Drivers who get a flat tyre at the roadside have to lift one corner of the car themselves, often in the dark and without practice. We need a hand-operated car jack that folds up and lives in the boot, sold with new cars and as a spare part. We expect to make 200,000 a year.

It lifts on the welded seam under the sill. The seam is up to 8 mm thick, hangs 20 mm below the sill, and is strengthened over an 80 mm length. The wheel leaves the ground at a seam height of 250 mm or more; below that the tyre still carries part of the weight. The car must stay up at any height when the driver lets go. No piece may come loose and get lost. The jack lies in a damp boot for ten years without service and must then work. Any threads or bearings are to ISO sizes.

We are a general metalware firm with casting, forging, press, machining, welding, heat-treatment, moulding and finishing departments. Our regular suppliers cover hydraulics, bearings, springs, fasteners, rubber, extrusions and print.

| Target | Limit |
|---|---|
| Car, laden | 1.7 t, a quarter of it on each wheel |
| Lowest seam height, tyre flat | 120 mm |
| Lift to | at least 320 mm |
| Overload | 1.5 times the heaviest corner, no lasting set |
| Hand force | at most 150 N |
| Time for the full lift, unloaded | at most 2 minutes |
| Length when stowed | at most 480 mm |
| Mass | at most 2.8 kg |
| Cost ex works | at most €9 |

---

**What one corner of the car asks**

1. **Load.** One corner is 1,700 kg × 9.81 / 4 = 4.17 kN. I design for 4.2 kN. It acts from 250 mm up. The overload is 1.5 × 4.2 = 6.3 kN.

**Getting from 120 to 320 mm with the handle attached**

2. **One leg and one arm, drawn together by a screw.** I weigh two other layouts.
   - A hydraulic or screw column needs 200 mm of stroke inside 120 mm of closed height, so it needs several nested stages. That does not fit €9.
   - A four-link scissor with 145 mm links would need only about 4.4 kN in its screw at 250 mm. But under a seam at 120 mm its screw lies about 60 mm above the ground. An attached crank has no room to swing there, so it needs a long loose rod. It also needs four links where I need two.

   My leg leans out from the car, so the screw's outer end stays beside the car and at least about 225 mm up. The price is a higher screw force.

3. **Lengths.** The arm pin is 251 mm from the foot pin, and the saddle 223 mm from the arm pin. Closed, the arm lies inside the leg. At full height the saddle's bend is 347 mm from the foot pin. With 20.5 mm from pin to ground, less the 5 mm bend radius, the seam stands at about 363 mm.

4. **Saddle angle.** The saddle is an open square V, 68 mm long, tilted 12° on the arm. It leans about 24° one way at 120 mm and 27° the other way at full height, so both wings still rise beside the seam. A stop ring ends the lift there.

**Pulling 15 kN by hand**

5. **Screw force.** At 250 mm the load acts 204 mm from the arm pin and the screw 58 mm: 4.2 × 204 / 58 = 14.8 kN. At full height this falls to about 9 kN.

6. **Thread.** Tr 12 × 2 has a lead angle of 3.3°. A 3 mm pitch would have 5.2°, and well-greased steel at a friction of 0.08 holds only up to about 4.7°. The thread is left-handed, so clockwise lifts. Travel is 198 − 120 = 78 mm, or 39 turns.

7. **Thrust bearing.** At a friction of 0.12 the thread takes 14.8 kN × 5.5 mm × tan 10.4° = 15 N m. A plain washer of the bearing's size would add 14.8 × 0.12 × 11.75 = 21 N m, and the hand force would be about 240 N. A 51202 ball bearing removes nearly all of that. Its static rating is about 25 kN.

8. **Crank.** The knob runs 150 mm from the screw's axis, so the hand gives about 103 N. At 182 mm it would give 85 N, but with only 30 mm under the knob for the knuckles. With the 24 mm knob the sweep is 162 mm, which leaves about 60 mm above the ground. The 10 mm rod carries 150 N at 22.5 N m / 98 mm³ = 230 MPa. It hinges in a clevis and folds along the leg until the end of its grip meets the leg's back.

9. **Screw strength.** The M10 × 1 tip carries 14.8 kN / 64.5 mm² = 229 MPa. Friction in the support's lugs bends it by 13 N m, another 181 MPa. The total is 410 MPa, or about 615 MPa at overload. Friction in the nut's pivots bends the long thread's 9.5 mm root by 18 N m: 209 + 211 = 420 MPa, or 630 MPa at overload. C45 quenched and tempered to class 8.8 yields at 640 MPa.

**Letting the screw rock**

10. **Nut and support.** The screw's angle to leg and arm changes during the lift, so both ends need pivots parallel to the arm pin. The nut has 20 mm trunnions in the leg's ears. The support has half-round lugs in the arm's walls. Both enter through keyholes and are turned to lock, which saves separate pins and caps. They are forged C45, tempered, and machined where they rub.

**Pressings that carry it**

11. **Leg.** It is a 3 mm channel of hardened boron steel 22MnB5, 48 mm wide. Side beads widen it inside, because the support's lugs span 43 mm and the plain walls stand 42 mm apart. The ears are set in 2 mm each to guide the nut. Each wall takes 7.45 kN from the arm pin: 7,450 / (12 × 3) = 207 MPa in bearing on the tail side.

12. **Arm.** It is a 4 mm channel of the same hardened steel, 41 mm wide. Its back stops in a round fork near the pin, since it would otherwise strike the leg's back when shut.

13. **Foot.** It is 108.5 × 79 mm, in 3 mm S355, with four pips for grip. A spring draws its heel to the leg's back, so the jack is set down with the leg at 37.5°. Under load the leg rises to about 56°; the foot allows 42° of swing. Around 150 mm high the saddle stands up to 10 mm toward the toe from the foot pin, well inside the front pips, which stand 26 mm from it.

14. **Pins.** Both are headed shoulder rivets. One wall is clamped between shoulder and riveted tail, and the head stands 0.4 mm clear of the other, so riveting cannot pinch the joint.

**Making 200,000 a year**

- Leg, arm, foot: blanked, pressed, trimmed, pierced. This asks for one thickness and round bends. The leg's ribs are embossed afterwards. Leg and arm are then hardened, the arm with its saddle already welded on, and their pivot holes are gauged after the quench. Paint comes last.
- Saddle, clevis: stamped from strip.
- Nut, support: drop-forged with 5° draft, then machined.
- Screw: cold-formed; tip thread rolled, long thread cut. It is hardened with the clevis welded on, then straightened and black zinc plated.
- Collar, pins: cold-headed C10C; the collar's seat is turned and its bore tapped.
- Sleeve, stop ring: sawn from tube.
- Crank: bent rod with pinched lugs. Knob: moulded polypropylene.
- Foot spring: coiled from 1.2 mm wire. Label: die-cut film.
- Bought: bearing 51202 and a 10 × 16 × 1 shim ring.

**Putting it together**

1. Weld saddle to arm; harden and gauge leg and arm, then paint them; weld clevis to screw, then harden, straighten and plate them.
2. Turn the support into the arm; stack the greased bearing on the collar and offer it to the support.
3. Turn the nut into the leg's ears and run the screw through.
4. Swage on the stop ring and slip on the sleeve.
5. Pass the tip through the support, spin on the collar to 0.4 mm float, and stake it.
6. Rivet the arm pin, then the foot pin.
7. Fit knob and shim to the crank, pinch the outer lugs, pass the crank through the clevis and pinch its lug.
8. Hook on the spring, stick on the label, grease the thread, run the full stroke.

**Check against the brief**

| Target | Verdict |
|---|---|
| Heaviest corner | 4.17 kN; designed for 4.2 kN from 250 mm up; local edges to be tested |
| Seam at 120 mm | Met; closes to about 55 mm, but the V cups the seam properly only from about 120 mm |
| Lift to 320 mm | Met, 363 mm |
| Seam 8 mm thick, 80 mm strong length | Met; the V is about 23 mm wide inside its mouth and 68 mm long, and its wings rise at most about 14 mm up the seam's 20 mm |
| Overload without set | Not shown; to be tested. The screw has almost nothing to spare (630 of 640 MPa, at an assumed friction of 0.12) and needs a stronger steel before release; the bearing holds at 22 kN. In leg and arm I estimate peaks that would pass the 355 MPa yield of S355 already at 4.2 kN: about 500 at the relief where the leg's back ends, 410 at its arm-pin hole and 365 at the arm's keyholes. Both are therefore of boron steel, hardened to a yield of about 1,000 MPa, since the worst peak reaches 1.5 × 500 = 750 MPa at overload, and more in thinner walls; the furnace work adds cost and can pull the pivot holes out of line, hence the gauging after the quench |
| Hand force | Met, about 103 N at 250 mm |
| Time | Met, 78 s at 30 turns a minute |
| Holds when let go | Met by lead angle; to be tested greased |
| Stowed length | Met, about 415 mm |
| Mass | Missed, about 3.0 kg. Leg and arm must both be thinned to save the 0.2 kg, which raises those peaks; how far each can go, in strength and stiffness, has to be worked out. The model that follows doesn't have the thinner walls, and must not be released without them |
| No loose pieces | Met for all that is welded, riveted, staked, swaged, pinched or turned to lock, and for what these hold captive; the hooked spring and glued label are to be tested |
| Use in the dark, without practice | Clockwise lifts and the foot sets the lean; to be tried with untrained drivers |
| ISO threads and bearing | Met: Tr 12 × 2, M10 × 1, 51202 |
| Ten years in a damp boot | To be tested; first the pivots of nut and support need grease, and the foot spring, now only blackened, a zinc coat |
| Cost | Not costed; two links, riveted pins, keyhole pivots and pressings serve it, while hardening leg and arm works against it; the sum has to be done before release |

Still open: nothing catches the folded crank, so a clip must be added. A 1.7 t car with 55 % of its weight on one axle puts 4.6 kN on a corner, which at overload would take the screw to about 690 MPa, past its yield; I must ask the buyer whether any car is loaded so. The label's print isn't in the model yet; it must state the car's mass, 1.7 t laden, not the saddle load: 1.2 t straight on the saddle would pull about 41 kN through the screw, far beyond the bearing.

design.py (build123d, millimetres) builds the pieces and their assembly, and ends with product, the parts list, where each made piece names the folder of its shop programs. Its other words: bodies: what moves as one, the first standing still; joins: how the copies of a body hold; joints: a tree, each at 0 in the pose drawn; after: joints that move first; lifted: off the floor for this move; stops: copies that meet at the end of a range; loops: pins that close a linkage; springs: their two ends; order: each copy with the way it comes from, and how far; show: about six seconds of the product at work; yearly: how many are made in a year; spec: the ratings, loads, sizes and flows of such a product; turn: leaves its place by turning; lead: screwed in along its way.

FILE: design.py
"""On the leg, the foot pin is the origin, x runs up the leg and z along the pins."""

from functools import cache
from math import acos, asin, atan2, cos, degrees, hypot, radians, sin, sqrt, tan

from build123d import *


# An outline is a list of corners: (x, y) or (x, y, radius).
BEND_R, BEAD_R = 3, 2  # inside radii: channel corners; beads, pockets and lips
DRAFT, FORGE_DRAFT = 0.5, 5

FOOT_PIN = (10, 7.5, 14, 13)
ARM_PIN = (14, 12, 18, 15)  # the riveted head is a little large, to cover a tail that bears 7.5 kN
PIN_HEAD_H, PIN_PLAY, TAIL_PLAY = 3, 0.3, 0.2
HEAD_RELIEF = 0.4  # under the lower head, so that the shoulder alone seats

# Leg
LEG_T, LEG_HALF, LEG_BACK, LEG_LIP = 3, 24, -44, 14
LEG_BACK_LINE = [(-40, LEG_BACK), (250, LEG_BACK, 80), (281, -36.5, 40), (370, -36.5)]
LEG_LIP_LINE = [(-40, LEG_LIP), (235, LEG_LIP, 300), (300, 20, 200), (370, 23)]
LEG_LIP_EDGE = [(-40, 29.8), (13.5, 29.8), (15.5, 36.5, 3), (130, 36.5, 30), (150, 31, 30), (370, 31)]  # x, half width
LEG_TOP = [(291, LEG_BACK - 2), (291, -25.5, 5), (309, -31, 10), (343, -21, 20), (343.5, 5, 30), (328, 30)]  # a round relief ends the back's bends
BEAD_H = 5.5
BEAD_NEAR = [(-60, -28), (138, -28, 10), (151, -15.5, 6), (235, -15.5, 300)]
BEAD_FAR = [(298, -10, 8.5), (296.5, 8.5, 8.5), (235, 2.5, 280), (151, 2.5, 10), (114, 40), (-60, 40)]
BEAD_PLAIN = [(140, -28, 10), (140, 40), (-60, 40)]  # the wide bead's end before the rib is embossed
EAR_IN, EAR_POCKET = 2, [(300, -70), (390, -70), (390, 18), (306, 13, 14)]
PIVOT, TRUNNION = (249.5, -25), (322, -4.5)
EAR_PLAY, EAR_NOTCH_ANGLE = 0.5, -30
BACK_HOLE_X, BACK_HOLE_D = 232, 16
TROUGH_X, TROUGH_L, TROUGH_W, TROUGH_DEPTH = 66, 52, 22, 4  # the spring lies in it
BACK_SLOTS = [(57, 0, 16, 7), (87.5, 0, 12, 13), (105, 0, 10, 4)]  # x, z, length, width
LABEL_X, LABEL_L, LABEL_W, LABEL_T = 166, 96, 31, 0.2

# Foot: x from toe to heel, y up from the pin
FOOT_T, SOLE, TOE, HEEL, FOOT_WAIST, FOOT_HALF = 3, -19, -35, 73.5, 33.5, 39.5
FOOT_LEAN, FOOT_SWING = 37.5, 42
FOOT_PLAN = [(TOE - 10, 38.5), (-14, FOOT_WAIST, 50), (20, FOOT_WAIST, 40), (40, FOOT_HALF, 40), (HEEL + 25, FOOT_HALF)]  # x, half width
FOOT_SIDE = [(TOE, SOLE - 5), (HEEL, SOLE - 5), (HEEL, -7, 3), (66, -1, 5), (24, 4, 30), (2, 16, 12), (-9, 16, 12), (-18, 9.5, 8), (-29, 9.5, 4), (TOE, 3, 4)]
PAD_SIZE, PAD_H = 26, 3
ARCH = (72, 0, 30, 14, 6)  # x, z, length, width, radius: raised at the heel, so that the spring's hook stays off the road
PIPS, PIP_R, PIP_H = [(-26, 25), (63, 29)], 6, 1.5  # x, half spacing
SOLE_WINDOWS = [(0, 22, 13, 9), (0, -22, 13, 9), (1, 0, 6, 15), (63, 0, 8, 4)]  # x, z, length, width; the last takes the spring
SOLE_HOLE_X, SOLE_HOLE_D = 36.5, 9

# Arm: x from the pivot to the tip, y from the back to the open side
ARM_T, ARM_R, ARM_HALF, ARM_BACK = 4, 3.2, 20.5, -21
ARM_HEEL = [(50, ARM_BACK - 2), (-13, -10.5, 12), (-13, 11, 12), (30, 17, 30)]
ARM_FORK = (10, 0, 72, 30, 12)  # x, z, length, width, radius: the back ends in a round fork, clear of the leg's
ARM_EDGE = [(70, 5.5, 60), (95, 5.5, 30), (122, 22.5, 6), (237, 14.5, 4), (235, 3, 8), (201, -16), (201, ARM_BACK - 2)]
SEAT = (127, 5)
KEYHOLE_D, KEYHOLE_L, KEYHOLE_W, KEYHOLE_ANGLE = 15.4, 27, 9.5, -25
ARM_HOLE_X, ARM_HOLE_D = 130, 26  # kept within the flat of the back, which doesn't swell round it

# Saddle: a V for the sill's seam, about the centre of its bend
SADDLE_AT, SADDLE_TILT = (222.5, 19), -12
SADDLE_T, SADDLE_R, SADDLE_WING, SADDLE_HALF = 3, 5, 11, 34

# Screw and what sits on it: z along the screw, from the support's pivot toward the crank
SCREW_D, PITCH, ROOT_D, FLANK = 12, 2, 9.5, 15  # ISO 2902 Tr 12 x 2, left-hand, so that clockwise lifts; cut, as the shop's rolls form only V threads
THREAD_FROM, CLEVIS_AT = 42, 222
FLATS, FLATS_L, FLATS_PLAY, CENTRE_D = 9.8, 8, 0.2, 4
TIP_D, TIP_PITCH, TIP_THREAD_L, NECK_D = 10, 1, 28, 9.35  # M10 x 1, rolled on the neck 0.03 small for the zinc
SUPPORT_BACK, SUPPORT_FRONT, SUPPORT_HALF, SUPPORT_W, SUPPORT_BORE = -1.5, 7.5, 16.2, 30, 10.5
LUG_D, LUG_END = 14.9, 21.5
BEARING_BORE, BEARING_D, BEARING_H, BEARING_CLEAR, BALL_D, BALLS = 15, 32, 12, 17, 6.35, 10  # ISO 104 size 51202
COLLAR_D, COLLAR_T, COLLAR_CHAMFER, SPIGOT_D, PILOT_L, PILOT_BORE, PILOT_DEPTH = 24, 6, 0.5, 14.98, 2, 15.3, 3
SKIRT_D, SKIRT_BORE, SKIRT_L, STAKE_W, STAKE_SLOT_L = 12.2, 10.2, 3, 3, 4.5  # the collar's skirt is staked into a slot in the screw's tip
SLEEVE_D, SLEEVE_WALL, END_FLOAT = 15, 2.4, 0.4
DRAW_HIGH = 120  # from support to nut at full height, where the saddle's V still cups the seam
STOP_D, STOP_WALL, STOP_L, STOP_BORE, STOP_GROOVE_L = 18, 2.8, 12, 10, 3
NUT_PIN_D, NUT_PIN_END = 20, 27.5
NUT_BLEND = 7  # the cutter's round between body and nose
NUT_HALF, NUT_NOSE, NUT_NOSE_W, NUT_NOSE_R, NUT_BORE, NUT_ROOT_D, BACKLASH = 18.7, 15, 18.4, 4.5, 10.2, 12.5, 0.2
CLEVIS_T, CLEVIS_R, CLEVIS_HALF, CLEVIS_W, CLEVIS_L, CLEVIS_EYE, CLEVIS_CORNER = 4, 4, 15, 23, 27, 17, 4
CLEVIS_HOLE = 10.4

# Crank: z along its hinge, x along its arm
ROD_D, CRANK_RISE, CRANK_L, CRANK_R, CRANK_TAIL = 10, 36, 146, 13, 17
PINCH_FROM, PINCH_OUT, PINCH_W, PINCH_L, GRIP_PINCH_L = 3.2, 7.2, 2.4, 21, 3.5
KNOB_FROM, KNOB_L, KNOB_SMALL, KNOB_BIG, KNOB_ROUND, KNOB_DOME, KNOB_PLAY = 17.5, 41, 18, 24, 8, 6.5, 0.3
KNOB_BORE, KNOB_MOUTH, KNOB_FLOOR, KNOB_ROOM, KNOB_RIBS, KNOB_RIB, KNOB_FILLET = 10.4, (15, 4.5), 8, (14, 15), 6, 1.8, 0.6
WASHER_D, WASHER_BORE, WASHER_T = 16, 10.1, 1  # DIN 988

# Foot spring; the centres of its hooks on the foot and on the leg
WIRE, SPRING_D, HOOK_FOOT, HOOK_LEG = 1.2, 12, (70.25, -12.5), (96.2, -43.9)

SCREW_TURN = 23
DRAW = 78 * PITCH + PITCH * SCREW_TURN / 360  # from support to nut
FOLD, FOLD_WORK, FOLD_SHUT, FOLD_OVER = -118, 90, -123.8, 176.7  # the crank's arm to the screw; at the last two it meets the leg
LIE = Pos(0, 0, 40.6) * Rot(-0.45, 1.6, 0)


def polar(length, angle):
    return Vector(length * cos(radians(angle)), length * sin(radians(angle)))


def heading(point):
    return degrees(atan2(Vector(point).Y, Vector(point).X))


def turned(point, angle):
    return Vector(point).rotate(Axis.Z, angle)


UP, OUTWARD = (Align.CENTER, Align.CENTER, Align.MIN), (Align.MIN, Align.CENTER, Align.CENTER)
REACH = Vector(TRUNNION) - Vector(PIVOT)
COLLAR_AT = SUPPORT_BACK - BEARING_H
TIP_END, SCREW_END = COLLAR_AT - COLLAR_T - SKIRT_L - 0.5, CLEVIS_AT + FLATS_L
STOP_AT = DRAW_HIGH - NUT_NOSE
ROOT_W = PITCH / 2 - (SCREW_D - PITCH / 2 - ROOT_D) * tan(radians(FLANK))
CREST_W = PITCH - ROOT_W - (SCREW_D - ROOT_D) * tan(radians(FLANK))
NUT_ROOT_W = PITCH / 2 + BACKLASH - (NUT_ROOT_D - SCREW_D + PITCH / 2) * tan(radians(FLANK))
SLEEVE_FROM = SUPPORT_FRONT + END_FLOAT
SLEEVE_L = THREAD_FROM - (SCREW_D - SLEEVE_D) / 2 - SLEEVE_WALL - SLEEVE_FROM  # to the thread's chamfer
GRIP_END = KNOB_FROM + KNOB_L + WASHER_T + KNOB_PLAY + GRIP_PINCH_L
HOOK_R = (SPRING_D - WIRE) / 2
SPRING_SPAN = Vector(HOOK_LEG) - turned(HOOK_FOOT, -FOOT_LEAN)
SPRING_L = SPRING_SPAN.length + 2 * HOOK_R


def outline(corners, grow=0):
    with BuildSketch() as shape:
        Polygon(*[c[:2] for c in corners], align=None)
        for x, y, *radius in corners:
            if radius:
                fillet(shape.vertices().sort_by_distance((x, y))[0], radius[0])
        if grow:
            offset(amount=grow, kind=Kind.INTERSECTION)
    return shape.face() if shape.face().normal_at().Z > 0 else -shape.face()


def window(x, y, length, width, radius=1.5):
    return [(x + i * length / 2, y + j * width / 2, radius) for i, j in ((-1, -1), (1, -1), (1, 1), (-1, 1))]


def both_sides(corners):
    return corners + [(x, -y, *radius) for x, y, *radius in reversed(corners)]


def moved(corners, to, angle):
    return [(*tuple(Vector(to) + turned((x, y), angle))[:2], *radius) for x, y, *radius in corners]


def above(line):
    return line + [(line[-1][0], 60), (line[0][0], 60)]


def rim(part, face):
    """The edges of part that run along the outline of face."""
    wire = face.outer_wire()
    return [e for e in part.edges() if all(wire.distance_to(e @ t) < 0.001 for t in (0.1, 0.5))]


def emboss(form, plane, corners, height, wall, inset):
    """Raises a bead, or sinks a pocket, with 45 degree sides on the outside (inset 0) or inside (inset wall) of a pressing."""
    side = 1 if height > 0 else -1
    grow = -side * inset * tan(radians(45 / 2))
    base, top = plane * outline(corners, grow), plane.offset(height) * outline(corners, grow - abs(height))
    extrude(base if side > 0 else -base, abs(height), taper=45, mode=Mode.ADD if side > 0 else Mode.SUBTRACT)
    hollow, crest = (base, top)[::side]
    fillet(rim(form, hollow), BEAD_R + inset)
    fillet(rim(form, crest), BEAD_R + wall - inset)


def pierce(holes):
    """Holes in one wall of a channel each."""
    for at, d, side in holes:
        extrude(Face(Wire.make_circle(d / 2, Plane(at))), side * 60, mode=Mode.SUBTRACT)


def drafted(half, low, high, radius=0):
    """A section of a forging, widest at its parting line."""
    slope, corner = tan(radians(FORGE_DRAFT)), (radius,) if radius else ()
    right = [(half + low * slope, low, *corner), (half, 0), (half - high * slope, high, *corner)]
    return right + [(-x, *rest) for x, *rest in reversed(right)]


def ring(outside, bore, height):
    with BuildPart() as part:
        with BuildSketch():
            Circle(outside / 2)
            Circle(bore / 2, mode=Mode.SUBTRACT)
        extrude(amount=height)
    return part.part


@cache
def leg_form(inset, ribbed=True):
    """The leg's outside (inset 0) or inside (inset LEG_T), before it is trimmed."""
    half = LEG_HALF - inset
    wall = Plane.XY.offset(half)
    with BuildPart() as channel:
        extrude(outline(above(LEG_BACK_LINE), -inset), half)
        fillet(channel.faces().sort_by(Axis.Z)[-1].edges().filter_by_position(Axis.Y, LEG_BACK - 1, -30), BEND_R + LEG_T - inset)
        extrude(outline(above([(-35, -30), (365, -30)])), 50)  # room for beads and lip
    with BuildPart() as form:
        extrude(outline(above([(-80, -80), (410, -80)])), half)
        emboss(form, wall, BEAD_NEAR + BEAD_FAR if ribbed else BEAD_NEAR[:1] + BEAD_PLAIN, BEAD_H, LEG_T, inset)
        emboss(form, wall, EAR_POCKET, -EAR_IN, LEG_T, inset)
        extrude(outline(window(165, 0, 400, 100)), 60, mode=Mode.INTERSECT)
        lip = outline(above(LEG_LIP_LINE), -inset)
        extrude(lip, 50)
        root = form.edges().filter_by(lambda e: half - 1 < (e @ 0.5).Z < half + BEAD_H + 1 and abs((e % 0.5).Z) < 0.9)
        fillet([e for e in root if all(lip.distance_to(((e @ t).X, (e @ t).Y, 0)) < 0.001 for t in (0.1, 0.9))], BEAD_R + inset)
        add(channel.part, mode=Mode.INTERSECT)
        mirror(about=Plane.XY)
        emboss(form, Plane.XZ.offset(-LEG_BACK - inset), window(TROUGH_X, 0, TROUGH_L, TROUGH_W, 8), -TROUGH_DEPTH, LEG_T, inset)
    return form.part


def leg_side():
    """The leg seen along its pins."""
    # The sole stops against the end of the back one way, and against the nose the other way
    heel = (SOLE + FOOT_T - LEG_BACK * cos(radians(FOOT_LEAN))) / sin(radians(FOOT_LEAN))
    into_corner = BEND_R - (FOOT_WAIST - FOOT_T - LEG_HALF - BEAD_H)
    nose = turned((-9, SOLE + FOOT_T + BEND_R - sqrt(BEND_R**2 - into_corner**2)), -FOOT_LEAN - FOOT_SWING)
    return [(heel, LEG_BACK - 2), *LEG_TOP, (12, 30), (8, 13, 4), (-13, 13, 2), (nose.X, nose.Y), (-11, -8.5, 13), (heel, LEG_BACK + 3)]


def pin_holes(at, sizes):
    """Place, diameter and side of the holes for a shoulder rivet: its tail is on top."""
    return [(at, sizes[1] + TAIL_PLAY, 1), (at, sizes[0] + PIN_PLAY, -1)]


def nut_nose(grow=0):
    half, length = NUT_NOSE_W / 2 + grow, NUT_NOSE + grow
    return both_sides([(0, half), (length, half - length * tan(radians(FORGE_DRAFT)), NUT_NOSE_R + grow)])


def ear_notch():
    """The nut slides in through the ears with its nose in this notch, and is then turned half round."""
    return moved(nut_nose(EAR_PLAY), TRUNNION, EAR_NOTCH_ANGLE)


LEG_HOLES = [(at, d, side) for at, d in (((0, 0), FOOT_PIN[0] + PIN_PLAY), (TRUNNION, NUT_PIN_D + EAR_PLAY)) for side in (1, -1)] + pin_holes(PIVOT, ARM_PIN)


def make_leg(ribbed=True):
    with BuildPart() as leg:
        add(leg_form(0, ribbed))
        with BuildSketch():
            add(outline(leg_side()))
            add(outline(ear_notch()), mode=Mode.SUBTRACT)
        extrude(amount=60, both=True, mode=Mode.INTERSECT)
        extrude(Plane.XZ * outline(both_sides(LEG_LIP_EDGE)), 60, both=True, mode=Mode.INTERSECT)
        add(leg_form(LEG_T, ribbed), mode=Mode.SUBTRACT)
        pierce(LEG_HOLES)
        with BuildSketch(Plane.XZ):
            add([outline(window(*slot)) for slot in BACK_SLOTS])
            with Locations((BACK_HOLE_X, 0)):
                Circle(BACK_HOLE_D / 2)
        extrude(amount=60, mode=Mode.SUBTRACT)
    return leg.part


def make_label():
    with BuildPart() as label:
        extrude(outline(window(0, 0, LABEL_L, LABEL_W)), LABEL_T)
    return label.part


@cache
def foot_form(inset):
    """The foot's outside (inset 0) or inside (inset FOOT_T), before it is trimmed."""
    sole = Plane.XZ.offset(-SOLE - inset)
    with BuildPart() as form:
        extrude(sole * outline(both_sides(FOOT_PLAN), -inset), -50)
        fillet(form.faces().sort_by(Axis.Y)[0].edges().filter_by(lambda e: abs((e % 0.5).X) > 0.5), BEND_R + FOOT_T - inset)
        emboss(form, sole, window(0, 0, PAD_SIZE, PAD_SIZE, 6), -PAD_H, FOOT_T, inset)
        emboss(form, sole, window(*ARCH), -PAD_H, FOOT_T, inset)
        with Locations([(x, SOLE - PIP_H + PIP_R, side * z) for x, z in PIPS for side in (1, -1)]):
            Sphere(PIP_R - inset)  # grip pips
    return form.part


def make_foot():
    with BuildPart() as foot:
        add(foot_form(0))
        extrude(outline(FOOT_SIDE), 60, both=True, mode=Mode.INTERSECT)
        add(foot_form(FOOT_T), mode=Mode.SUBTRACT)
        pierce(pin_holes((0, 0), FOOT_PIN))
        with BuildSketch(Plane.XZ):
            add([outline(window(*w)) for w in SOLE_WINDOWS])
            with Locations((SOLE_HOLE_X, 0)):
                Circle(SOLE_HOLE_D / 2)
        extrude(amount=30, mode=Mode.SUBTRACT)
    return foot.part


def arm_form(inset):
    """The arm's outside (inset 0) or inside (inset ARM_T), before it is trimmed."""
    with BuildPart() as form:
        extrude(outline(above([(-30, ARM_BACK + inset), (250, ARM_BACK + inset)])), ARM_HALF - inset, both=True)
        fillet(form.edges().filter_by(Axis.X).group_by(Axis.Y)[0], ARM_R + ARM_T - inset)
    return form.part


def vee(radius, wing):
    """The saddle's square V at this radius about the centre of its bend."""
    tip = turned((wing, -radius), 45)
    return [(-tip.X, tip.Y), (0, -hypot(radius, radius), radius), (tip.X, tip.Y)]


SADDLE, KEYHOLE = Location(SADDLE_AT, SADDLE_TILT), Location(SEAT, KEYHOLE_ANGLE)


def keyhole_slot():
    """The support goes in edgewise through this slot, and is turned in its round end."""
    return moved(window(KEYHOLE_L / 2, 0, KEYHOLE_L, KEYHOLE_W, 3), SEAT, KEYHOLE_ANGLE)


def make_arm():
    with BuildPart() as arm:
        add(arm_form(0))
        add(arm_form(ARM_T), mode=Mode.SUBTRACT)
        with BuildSketch():
            add(outline(ARM_HEEL + ARM_EDGE))
            add([SADDLE * outline(vee(SADDLE_R + SADDLE_T, 30)), outline(keyhole_slot())], mode=Mode.SUBTRACT)
            Circle((ARM_PIN[0] + PIN_PLAY) / 2, mode=Mode.SUBTRACT)
            with Locations(SEAT):
                Circle(KEYHOLE_D / 2, mode=Mode.SUBTRACT)
        extrude(amount=30, both=True, mode=Mode.INTERSECT)
        with BuildSketch(Plane.XZ):
            add(outline(window(*ARM_FORK)))
            with Locations((ARM_HOLE_X, 0)):
                Circle(ARM_HOLE_D / 2)
        extrude(amount=30, mode=Mode.SUBTRACT)
    return arm.part


def make_saddle():
    with BuildPart() as saddle:
        extrude(outline(vee(SADDLE_R + SADDLE_T, SADDLE_WING) + vee(SADDLE_R, SADDLE_WING)[::-1]), SADDLE_HALF, both=True)
    return saddle.part


def pin_profile(sizes, half, wall, riveted):
    """Half section of a shoulder rivet, tail up. One wall is clamped between shoulder and riveted tail; the head stands just clear of the other."""
    body, tail, head, cap = (d / 2 for d in sizes)
    top, under, edge = half + PIN_HEAD_H, -half - HEAD_RELIEF, 0.6
    bottom = under - PIN_HEAD_H
    shank = [(0, bottom), (head - edge, bottom), (head, bottom + edge), (head, under), (body, under), (body, half - wall - edge), (body - edge / 2, half - wall), (tail, half - wall)]
    end = half + round(PIN_HEAD_H * (cap / tail) ** 2, 1)
    return shank + ([(tail, half), (cap, half), (cap, top - edge), (cap - edge, top), (0, top)] if riveted else [(tail, end - edge), (tail - edge, end), (0, end)])


def turned_part(profile):
    with BuildPart() as part:
        revolve(Plane.XZ * outline(profile))
    return part.part


def make_foot_pin():
    return turned_part(pin_profile(FOOT_PIN, FOOT_WAIST, FOOT_T, True))


def make_arm_pin():
    return turned_part(pin_profile(ARM_PIN, LEG_HALF, LEG_T, True))


def groove(floor_d, floor_w, mouth_d, z, turns):
    """Turns of a left-hand trapezoidal groove, whose middle crosses +x at z."""
    mouth_w = floor_w + abs(mouth_d - floor_d) * tan(radians(FLANK))
    section = Plane.XZ * outline(both_sides([(floor_d / 2, floor_w / 2), (mouth_d / 2, mouth_w / 2)]))
    turn = Solid.sweep(section, Edge.make_helix(PITCH, PITCH, SCREW_D / 2, lefthand=True), is_frenet=True)
    return [Pos(0, 0, z + k * PITCH) * turn for k in range(turns)]


def screw_profile(tip_d=TIP_D):
    """Half section of the screw before its groove is rolled and its long thread is cut."""
    r, neck, tip, run = SCREW_D / 2, NECK_D / 2, tip_d / 2, TIP_END + TIP_THREAD_L
    thread = [(tip - 1, TIP_END), (tip, TIP_END + 1), (tip, run), (neck, run)] if tip > neck else [(neck - 0.7, TIP_END), (neck, TIP_END + 0.7)]
    return [(0, TIP_END), *thread, (neck, THREAD_FROM - r + neck), (r, THREAD_FROM), (r, SCREW_END), (CENTRE_D / 2, SCREW_END), (0, SCREW_END - CENTRE_D * cos(radians(30)))]

def make_lead_screw():
    """Its slotted tip screws into the collar; two flats on its other end, at full size, drive it from the clevis."""
    with BuildPart() as screw:
        add(turned_part(screw_profile()))
        with Locations((0, 0, STOP_AT - STOP_GROOVE_L)):
            add(ring(SCREW_D + 1, STOP_BORE, STOP_GROOVE_L), mode=Mode.SUBTRACT)
        with Locations((0, 0, CLEVIS_AT)), GridLocations(FLATS + SCREW_D, 0, 2, 1):
            Box(SCREW_D, SCREW_D, FLATS_L, align=UP, mode=Mode.SUBTRACT)
        with Locations((0, 0, TIP_END)):
            Box(SCREW_D, STAKE_W, STAKE_SLOT_L, align=UP, mode=Mode.SUBTRACT)
        add(groove(ROOT_D, ROOT_W, SCREW_D + 0.4, THREAD_FROM - 2 * PITCH, (SCREW_END - THREAD_FROM) // PITCH + 3), mode=Mode.SUBTRACT)
    return screw.part


def nut_section(stock=0):
    """The nut seen along its pins, nose toward +x. All of it passes through an ear's keyhole."""
    with BuildSketch() as section:
        Circle(NUT_PIN_D / 2 + stock)
        add(outline(nut_nose(stock)))
        fillet(section.vertices().group_by(Axis.X)[0], NUT_BLEND)
    return section.face()


NUT_END = Plane((0, 0, 0), x_dir=(0, 0, -1), z_dir=(1, 0, 0))

def nut_body(half=NUT_HALF, stock=0):
    """Pins, shoulders and outline are milled; only the pins' ends stay as forged."""
    with BuildPart() as body:
        extrude(NUT_END * nut_section(stock), half, both=True)
        Cylinder(NUT_PIN_D / 2 + stock, 2 * NUT_PIN_END, rotation=(0, 90, 0))
        extrude(Plane.XZ * outline(drafted(NUT_PIN_END, -NUT_PIN_D, NUT_PIN_D)), NUT_PIN_D, both=True, mode=Mode.INTERSECT)
    return body.part


def make_nut():
    """A trunnion; its nose lengthens the thread, and keeps it between the ears."""
    with BuildPart() as nut:
        add(nut_body())
        Hole(NUT_BORE / 2)
        add(groove(NUT_ROOT_D, NUT_ROOT_W, NUT_BORE - 0.4, -NUT_NOSE - PITCH, (NUT_NOSE + NUT_PIN_D // 2) // PITCH + 2), mode=Mode.SUBTRACT)
    return nut.part


def support_body(half=SUPPORT_HALF, back=SUPPORT_BACK):
    """A plate with a half-round lug at each end; lugs, shoulders and the bearing's seat are turned."""
    with BuildPart() as body:
        extrude(Plane.YZ * outline(drafted(SUPPORT_W / 2, -SUPPORT_FRONT, SUPPORT_FRONT, 2)), half, both=True)
        Cylinder(LUG_D / 2, 2 * LUG_END, rotation=(0, 90, 0))
        extrude(Plane.XZ * outline(drafted(LUG_END, back, LUG_D)), SUPPORT_W, both=True, mode=Mode.INTERSECT)
    return body.part


def make_support():
    with BuildPart() as support:
        add(support_body())
        Hole(SUPPORT_BORE / 2)
        with Locations((0, 0, SUPPORT_BACK)):
            Cylinder(PILOT_BORE / 2, PILOT_DEPTH, align=UP, mode=Mode.SUBTRACT)
    return support.part


def collar_profile(bore, stock=0):
    """Half section of the collar; stock is left on the bearing's seat."""
    back, seat, spigot, nose, edge = COLLAR_AT - COLLAR_T, COLLAR_AT + stock, SPIGOT_D / 2 + stock, SUPPORT_BACK + PILOT_L, COLLAR_CHAMFER
    skirt = [(SKIRT_BORE / 2, back), (SKIRT_BORE / 2, back - SKIRT_L), (SKIRT_D / 2, back - SKIRT_L), (SKIRT_D / 2, back)]
    return [(bore / 2, back), *skirt, (COLLAR_D / 2 - edge, back), (COLLAR_D / 2, back + edge), (COLLAR_D / 2, seat), (spigot, seat), (spigot, nose - edge), (spigot - edge, nose), (bore / 2, nose)]


def make_collar():
    """A flanged nut. Its spigot carries the bearing and enters the support. It is run up to the end float; its round skirt is then staked into both ends of the screw's slot, wherever that stands."""
    with BuildPart() as collar:
        add(turned_part(collar_profile(TIP_D)))
        with Locations((0, 0, COLLAR_AT - COLLAR_T - SKIRT_L)):
            with PolarLocations(SKIRT_BORE / 2, 2):
                Cylinder(STAKE_W / 2, SKIRT_L, align=UP)
            with PolarLocations(SKIRT_D / 2, 2):
                Cylinder(STAKE_W / 2, SKIRT_L, align=UP, mode=Mode.SUBTRACT)
    return collar.part


def make_sleeve():
    """It pushes the arm shut."""
    return ring(SLEEVE_D, SLEEVE_D - 2 * SLEEVE_WALL, SLEEVE_L)


def make_stop_ring():
    """Swaged into the screw's thread and groove. The nut meets it at full height, so a hard push on the crank doesn't reach the bearing."""
    with BuildPart() as stop:
        with Locations((0, 0, STOP_AT - STOP_L)):
            add(ring(STOP_D - 1, STOP_BORE, STOP_L))
        add(groove(SCREW_D, CREST_W, STOP_BORE - 0.4, STOP_AT - STOP_L - PITCH, STOP_L // PITCH + 2), mode=Mode.SUBTRACT)
        with Locations((0, 0, STOP_AT - STOP_GROOVE_L)):
            add(ring(STOP_D - 1, STOP_BORE, STOP_GROOVE_L))
    return stop.part


TRACK_R = (BEARING_BORE + BEARING_D) / 4


def bearing_washer(outside, bore):
    with BuildPart() as washer:
        add(ring(outside, bore, (BEARING_H - 0.55 * BALL_D) / 2))
        with Locations((0, 0, BEARING_H / 2 + 0.02 * BALL_D - 0.02)):
            Torus(TRACK_R, 0.52 * BALL_D, mode=Mode.SUBTRACT)
    return washer.part


def make_housing_washer():
    return bearing_washer(BEARING_D, BEARING_CLEAR)


def make_shaft_washer():
    return bearing_washer(BEARING_D - 0.2, BEARING_BORE)


def make_ball_cage():
    with BuildPart() as cage:
        Cylinder(TRACK_R + 0.58 * BALL_D, 0.35 * BALL_D)
        Hole(TRACK_R - 0.58 * BALL_D)
        with PolarLocations(TRACK_R, BALLS):
            Sphere(BALL_D / 2)
    return cage.part


def clevis_form(inset):
    """The clevis's outside (inset 0) or inside (inset CLEVIS_T), before it is trimmed."""
    half, corner = CLEVIS_HALF - inset, CLEVIS_R + CLEVIS_T - inset
    with BuildPart() as form:
        extrude(Plane.XZ * outline([(-half, 2 * CLEVIS_L), (-half, inset, corner), (half, inset, corner), (half, 2 * CLEVIS_L)]), CLEVIS_W, both=True)
    return form.part


def clevis_slot():
    return window(0, 0, FLATS + FLATS_PLAY, SCREW_D + FLATS_PLAY, 3)


def make_clevis():
    with BuildPart() as clevis:
        add(clevis_form(0))
        extrude(Plane.YZ * outline(window(0, 0, CLEVIS_W, 2 * CLEVIS_L, CLEVIS_CORNER)), CLEVIS_L, both=True, mode=Mode.INTERSECT)
        add(clevis_form(CLEVIS_T), mode=Mode.SUBTRACT)
        extrude(outline(clevis_slot()), CLEVIS_L, mode=Mode.SUBTRACT)
        with Locations(Plane.YZ * Pos(0, CLEVIS_EYE)):
            Hole(CLEVIS_HOLE / 2)
    return clevis.part


def pinch(places, length):
    """Lugs that jaws squeeze up from the side of the rod, which runs along z of each place."""
    with Locations([place * Pos(PINCH_FROM, 0) for place in places]):
        Box(ROD_D, ROD_D, length, align=OUTWARD, mode=Mode.SUBTRACT)
        Box(PINCH_OUT - PINCH_FROM, PINCH_W, length, align=OUTWARD)


GRIP = Location((CRANK_L, 0, CRANK_RISE), (90, 0, 0))


def make_crank(pinched=True):
    """One lug holds it between the clevis's cheeks, where it swings freely; a pair at each end of the grip holds the knob."""
    with BuildPart() as crank:
        with BuildLine():
            FilletPolyline((0, 0, -CRANK_TAIL), (0, 0, CRANK_RISE), (CRANK_L, 0, CRANK_RISE), (CRANK_L, -GRIP_END, CRANK_RISE), radius=CRANK_R)
        with BuildSketch(Plane.XY.offset(-CRANK_TAIL)):
            Circle(ROD_D / 2)
        sweep()
        if pinched:
            pinch([Rot(0, 0, 90)], PINCH_L)  # on the neutral axis of the rod's bending
            ends = (KNOB_FROM + KNOB_MOUTH[1] - KNOB_PLAY, GRIP_END)
            pinch([GRIP * Location((0, 0, end - GRIP_PINCH_L / 2), angle) for end in ends for angle in (90, -90)], GRIP_PINCH_L)
    return crank.part


KNOB_WIDEST = KNOB_L - KNOB_DOME


def knob_body():
    end_r = KNOB_BIG / 2 - KNOB_ROUND * (1 - cos(asin(KNOB_DOME / KNOB_ROUND)))
    with BuildPart() as body:
        with BuildSketch(Plane.XZ):
            with BuildLine():
                Polyline((KNOB_BIG / 2, KNOB_WIDEST), (KNOB_SMALL / 2, 0), (0, 0), (0, KNOB_L), (end_r, KNOB_L))
                RadiusArc((end_r, KNOB_L), (KNOB_BIG / 2, KNOB_WIDEST), KNOB_ROUND)
            make_face()
        revolve()
        extrude(Face(Wire.make_circle(KNOB_MOUTH[0] / 2)), KNOB_MOUTH[1], taper=2 * DRAFT, mode=Mode.SUBTRACT)
    return body.part


def make_knob():
    """Cored out from its big end; it runs on the rod on its floor and its ribs, and its mouth hides the inner lugs."""
    with BuildPart() as room:
        with Locations((0, 0, KNOB_FLOOR)):
            Cone(KNOB_ROOM[0] / 2, KNOB_ROOM[1] / 2, KNOB_L - KNOB_FLOOR, align=UP)
        with BuildSketch():
            with PolarLocations(KNOB_BIG / 3, KNOB_RIBS):
                Rectangle(KNOB_BIG / 2, KNOB_RIB)
        extrude(amount=KNOB_L, taper=DRAFT, mode=Mode.SUBTRACT)
        fillet(room.edges().filter_by(lambda e: (e @ 0.5).Z < KNOB_L - 1 and hypot((e @ 0.5).X, (e @ 0.5).Y) > KNOB_BORE / 2 + 1), KNOB_FILLET)
    with BuildPart() as knob:
        add(knob_body())
        add(room.part, mode=Mode.SUBTRACT)
        Cone(KNOB_BORE / 2, KNOB_BORE / 2 + KNOB_L * tan(radians(DRAFT)), KNOB_L, align=UP, mode=Mode.SUBTRACT)
    return knob.part


def make_knob_washer():
    return ring(WASHER_D, WASHER_BORE, WASHER_T)


def make_foot_spring():
    coil = 1.7 * HOOK_R
    with BuildPart() as spring:
        with Locations((0, 0, coil)):
            add(ring(SPRING_D, SPRING_D - 2 * WIRE, SPRING_L - 2 * coil))
        with BuildLine(Plane.XZ):
            stem = Line((HOOK_R, coil + WIRE), (HOOK_R, HOOK_R))
            JernArc(stem @ 1, stem % 1, HOOK_R, -200)
        with BuildSketch(Plane.XY.offset(coil + WIRE)):
            with Locations((HOOK_R, 0)):
                Circle(WIRE / 2 - 0.02)
        mirror(sweep(), Plane.XY.offset(SPRING_L / 2))
        Cylinder(SPRING_D, SPRING_L, align=UP, mode=Mode.INTERSECT)
    return spring.part


def arm_angle(draw):
    """The arm's angle to the leg when support and nut are this far apart."""
    a, b = hypot(*SEAT), REACH.length
    return heading(REACH) + heading(SEAT) + degrees(acos((a * a + b * b - draw * draw) / (2 * a * b)))


def seat_at(angle):
    return Vector(PIVOT) + polar(hypot(*SEAT), angle - heading(SEAT))


def screw_line(angle):
    return Vector(TRUNNION) - seat_at(angle)


# Shut, the saddle lies on the leg's lips; at full height the stop ring meets the nut.
ARM_ANGLE, ARM_HIGH = arm_angle(DRAW), arm_angle(DRAW_HIGH)
ARM_SHUT = 180 + heading(SADDLE_AT) - degrees(asin((LEG_LIP + LEG_T + SADDLE_R + SADDLE_T - PIVOT[1]) / hypot(*SADDLE_AT)))
WIND_HIGH, WIND_SHUT = ((screw_line(a).length - DRAW) * 360 / PITCH for a in (ARM_HIGH, ARM_SHUT))

FOOT = LIE * Rot(0, 0, -FOOT_LEAN)
ARM = LIE * Location(PIVOT, ARM_ANGLE) * Rot(180, 0, 0)
SUPPORT = LIE * Plane(seat_at(ARM_ANGLE), x_dir=(0, 0, 1), z_dir=screw_line(ARM_ANGLE)).location
NUT = SUPPORT * Pos(0, 0, DRAW)
SCREW = SUPPORT * Rot(0, 0, SCREW_TURN)
CRANK = SCREW * Plane((0, 0, CLEVIS_AT + CLEVIS_EYE), x_dir=(0, 0, 1), z_dir=(1, 0, 0)).location * Rot(0, 0, FOLD)
KNOB = CRANK * GRIP * Pos(0, 0, KNOB_FROM)
SPRING = LIE * Plane(HOOK_LEG, x_dir=turned(SPRING_SPAN, -90), z_dir=SPRING_SPAN).location * Pos(0, 0, HOOK_R - SPRING_L)

if __name__ == "__main__":
    assembly = Compound(children=[
        LIE * make_leg(),  # Leg-1
        LIE * Location((LABEL_X, LEG_BACK, 0), (90, 0, 0)) * make_label(),  # Label-1
        FOOT * make_foot(),  # Foot-1
        FOOT * make_foot_pin(),  # Foot pin-1
        SPRING * make_foot_spring(),  # Foot spring-1
        ARM * make_arm(),  # Arm-1
        ARM * SADDLE * make_saddle(),  # Saddle-1
        LIE * Pos(PIVOT) * make_arm_pin(),  # Arm pin-1
        SUPPORT * make_support(),  # Support-1
        NUT * make_nut(),  # Nut-1
        SCREW * make_lead_screw(),  # Lead screw-1
        SCREW * Pos(0, 0, SLEEVE_FROM) * make_sleeve(),  # Sleeve-1
        SCREW * make_stop_ring(),  # Stop ring-1
        SUPPORT * Location((0, 0, SUPPORT_BACK), (180, 0, 0)) * make_housing_washer(),  # Housing washer-1
        SUPPORT * Pos(0, 0, SUPPORT_BACK - BEARING_H / 2) * make_ball_cage(),  # Ball cage-1
        SCREW * Pos(0, 0, COLLAR_AT) * make_shaft_washer(),  # Shaft washer-1
        SCREW * make_collar(),  # Collar-1
        SCREW * Pos(0, 0, CLEVIS_AT) * make_clevis(),  # Clevis-1
        CRANK * make_crank(),  # Crank-1
        KNOB * make_knob(),  # Knob-1
        KNOB * Pos(0, 0, KNOB_L) * make_knob_washer(),  # Knob washer-1
    ])


def at(frame, *point):
    return list((frame * Pos(*point)).position)


def way(frame, *vector):
    return list((frame * Pos(*vector)).position - frame.position)


def made(folder, material, finish="black paint", **more):
    return {"folder": folder, "material": material, "finish": finish, **more}


def hinge(name, on, moves, frame, axis, **more):
    return {"name": name, "type": "hinge", "on": on, "moves": moves, "at": at(frame, 0, 0, 0), "axis": axis, **more}


def tip_thread(male, start, length):
    return [{"male": male, "d": TIP_D, "pitch": TIP_PITCH, "from": [0, 0, start], "to": [0, 0, start + length]}]


S355 = "structural steel S355"  # strip is S355MC, the grade for tight cold bends
BORON = "boron steel 22MnB5"  # pressed soft, then hardened to a yield of about 1,000 MPa, the arm with its saddle welded on
LOAD = 4200  # newtons: one corner of a car of 1.7 t, from a height of 250 up; lower down, its wheel still carries part
BEARING = {"bought": "thrust ball bearing 51202, 15 x 32 x 12", "material": "bearing steel 100Cr6", "finish": "ground steel"}
PINS, OUT, IN = way(LIE, 0, 0, 1), way(SUPPORT, 0, 0, 1), way(SUPPORT, 0, 0, -1)
SLOT, WORK = ARM * KEYHOLE, FOLD_WORK - FOLD

product = {
    "name": "Single-arm screw car jack",
    "yearly": 200000,
    "pieces": {  # what is set after painting is touched up, and thread and bearing are greased
        "Leg": made("leg", BORON),
        "Arm": made("arm", BORON),
        "Foot": made("foot", S355),
        "Saddle": made("saddle", S355),
        "Clevis": made("clevis", S355, "black zinc"),
        "Collar": made("collar", "cold-heading steel C10C", "blackened steel", set=True, threads=tip_thread(False, COLLAR_AT - COLLAR_T, COLLAR_T + BEARING_H + PILOT_L)),
        "Foot pin": made("foot_pin", "cold-heading steel C10C", set=True),
        "Arm pin": made("arm_pin", "cold-heading steel C10C", set=True),
        "Foot spring": made("foot_spring", "spring steel", "blackened steel"),
        "Lead screw": made("lead_screw", "steel C45", "black zinc", threads=tip_thread(True, TIP_END, TIP_THREAD_L)),  # quenched and tempered to class 8.8 after welding
        "Nut": made("nut", "steel C45", "blackened steel"),
        "Support": made("support", "steel C45", "blackened steel"),
        "Sleeve": made("sleeve", S355, "blackened steel"),
        "Stop ring": made("stop_ring", S355, "blackened steel", set=True),
        "Crank": made("crank", S355, set=True),
        "Knob": made("knob", "PP", "white plastic"),
        "Label": made("label", "PET", "#b8b8c0 plastic"),
        "Housing washer": {**BEARING, "grams": 17},
        "Ball cage": {**BEARING, "grams": 11.5},
        "Shaft washer": {**BEARING, "grams": 17.5},
        "Knob washer": {"bought": "shim ring 10 x 16 x 1, steel, DIN 988", "material": "steel strip, cold rolled", "finish": "blackened steel", "grams": 1},
    },
    "bodies": {
        "leg": ["Leg-1", "Label-1", "Arm pin-1", "Foot spring-1"],
        "foot": ["Foot-1", "Foot pin-1"],
        "arm": ["Arm-1", "Saddle-1"],
        "support": ["Support-1", "Housing washer-1"],
        "cage": ["Ball cage-1"],
        "nut": ["Nut-1"],
        "screw": ["Lead screw-1", "Sleeve-1", "Stop ring-1", "Shaft washer-1", "Collar-1", "Clevis-1"],  # the sleeve is captive, but free to turn
        "crank": ["Crank-1"],
        "knob": ["Knob-1", "Knob washer-1"],
    },
    "joins": [
        ["Saddle-1", "Arm-1", "weld"],  # both welds are MIG fillets, whose beads are left off
        ["Clevis-1", "Lead screw-1", "weld"],
        ["Arm pin-1", "Leg-1", "stake"],
        ["Foot pin-1", "Foot-1", "stake"],
        ["Stop ring-1", "Lead screw-1", "crimp"],
        ["Collar-1", "Lead screw-1", "stake"],
        ["Label-1", "Leg-1", "glue"],
    ],
    "joints": [
        hinge("foot", "leg", "foot", FOOT, PINS, range=[-FOOT_SWING, 0]),
        hinge("lift", "leg", "arm", ARM, PINS),
        hinge("nut rock", "leg", "nut", NUT, PINS),
        hinge("support rock", "arm", "support", SUPPORT, PINS),
        hinge("cage", "support", "cage", SUPPORT * Pos(0, 0, SUPPORT_BACK - BEARING_H / 2), OUT),
        {"name": "wind", "type": "screw", "on": "nut", "moves": "screw", "at": at(NUT, 0, 0, 0), "axis": OUT, "pitch": -PITCH,
         "range": [WIND_HIGH, WIND_SHUT], "after": {"fold": WORK}, "lifted": True},
        hinge("fold", "screw", "crank", CRANK, way(CRANK, 0, 0, 1), range=[FOLD_SHUT - FOLD, FOLD_OVER - FOLD], holds_by="hand", lifted=True),  # its ends shift with the screw's turn
        hinge("knob", "crank", "knob", KNOB, way(KNOB, 0, 0, 1)),
    ],
    "loops": [{"between": ["screw", "support"], "at": at(SUPPORT, 0, 0, z), "axis": OUT} for z in (SUPPORT_FRONT - 1, SUPPORT_BACK + 1)],
    "stops": [
        {"joint": "wind", "at": WIND_HIGH, "between": ["Stop ring-1", "Nut-1"]},
        {"joint": "wind", "at": WIND_SHUT, "between": ["Saddle-1", "Leg-1"]},
        {"joint": "foot", "at": 0, "between": ["Foot-1", "Leg-1"]},
        {"joint": "foot", "at": -FOOT_SWING, "between": ["Foot-1", "Leg-1"]},
    ],
    "springs": [{"copy": "Foot spring-1", "from": ["foot", at(SPRING, 0, 0, 0)], "to": ["leg", at(SPRING, 0, 0, SPRING_L)]}],
    "order": [
        {"group": "thrust", "steps": [{"put": ["Collar-1"]}, *({"put": [copy], "from": OUT, "travel": 20} for copy in ("Shaft washer-1", "Ball cage-1", "Housing washer-1"))]},
        {"group": "arm", "steps": [
            {"put": ["Arm-1"]},
            {"put": ["Saddle-1"], "from": way(ARM * SADDLE, 0, 1, 0), "travel": 20},
            {"put": ["Support-1"], "turn": {"at": at(SLOT, 0, 0, 0), "axis": PINS, "angle": ARM_ANGLE - KEYHOLE_ANGLE - heading(screw_line(ARM_ANGLE)) - 270},
             "path": [way(SLOT, 2, (SUPPORT_FRONT + SUPPORT_BACK) / 2, 0), way(SLOT, 7, 0, 0), way(LIE, 0, 0, 50)]},
            {"put": ["@thrust"], "path": [way(SUPPORT, 0, 0, -PILOT_L - 0.2), way(SUPPORT, 0, -45, 0)]}]},
        {"group": "screw", "steps": [{"put": ["Lead screw-1"]}, {"put": ["Clevis-1"], "from": OUT, "travel": 15}]},
        {"put": ["Leg-1"]},
        {"put": ["Nut-1"], "turn": {"at": at(NUT, 0, 0, 0), "axis": PINS, "angle": EAR_NOTCH_ANGLE - heading(screw_line(ARM_ANGLE)) - 180}, "from": PINS, "travel": 65},
        {"put": ["@screw"], "from": OUT, "travel": 200, "lead": -PITCH, "at": at(NUT, 0, 0, 0)},
        {"put": ["Stop ring-1"], "from": IN, "travel": 130},
        {"put": ["Sleeve-1"], "from": IN, "travel": 70},
        {"put": ["@arm"], "path": [way(SUPPORT, 0, 0, TIP_END - SUPPORT_FRONT - 2), way(LIE, -60, 60, 0)]},
        {"put": ["Arm pin-1"], "from": way(LIE, 0, 0, -1), "travel": 70},
        {"put": ["Foot-1"], "from": way(FOOT, 0, -1, 0), "travel": 50},
        {"put": ["Foot pin-1"], "from": way(LIE, 0, 0, -1), "travel": 80},
        {"group": "crank", "steps": [{"put": ["Crank-1"]}, *({"put": [copy], "from": way(KNOB, 0, 0, 1), "travel": 55} for copy in ("Knob-1", "Knob washer-1"))]},
        {"put": ["@crank"], "from": way(CRANK, 0, 0, 1), "travel": 35},
        {"put": ["Foot spring-1"], "from": way(LIE, 0, -1, 0), "travel": 25},
        {"put": ["Label-1"], "from": way(LIE, 0, -1, 0), "travel": 10},
    ],
    "show": [
        {"move": {"fold": WORK}, "seconds": 1},
        {"move": {"wind": 12 * 360}, "seconds": 1.5, "steady": True},
        {"move": {"wind": -18 * 360, "foot": -18}, "seconds": 3.5, "steady": True},
    ],
    "spec": {
        "loads": [{"on": "Saddle-1", "newtons": LOAD, "way": list((LIE.position - (ARM * SADDLE).position).normalized())}],  # down to the foot, when it stands
        "work": [{"drive": "wind", "by": "arm", "out": "lift", "travel": 85}],
        "grams": 2800,
    },
}
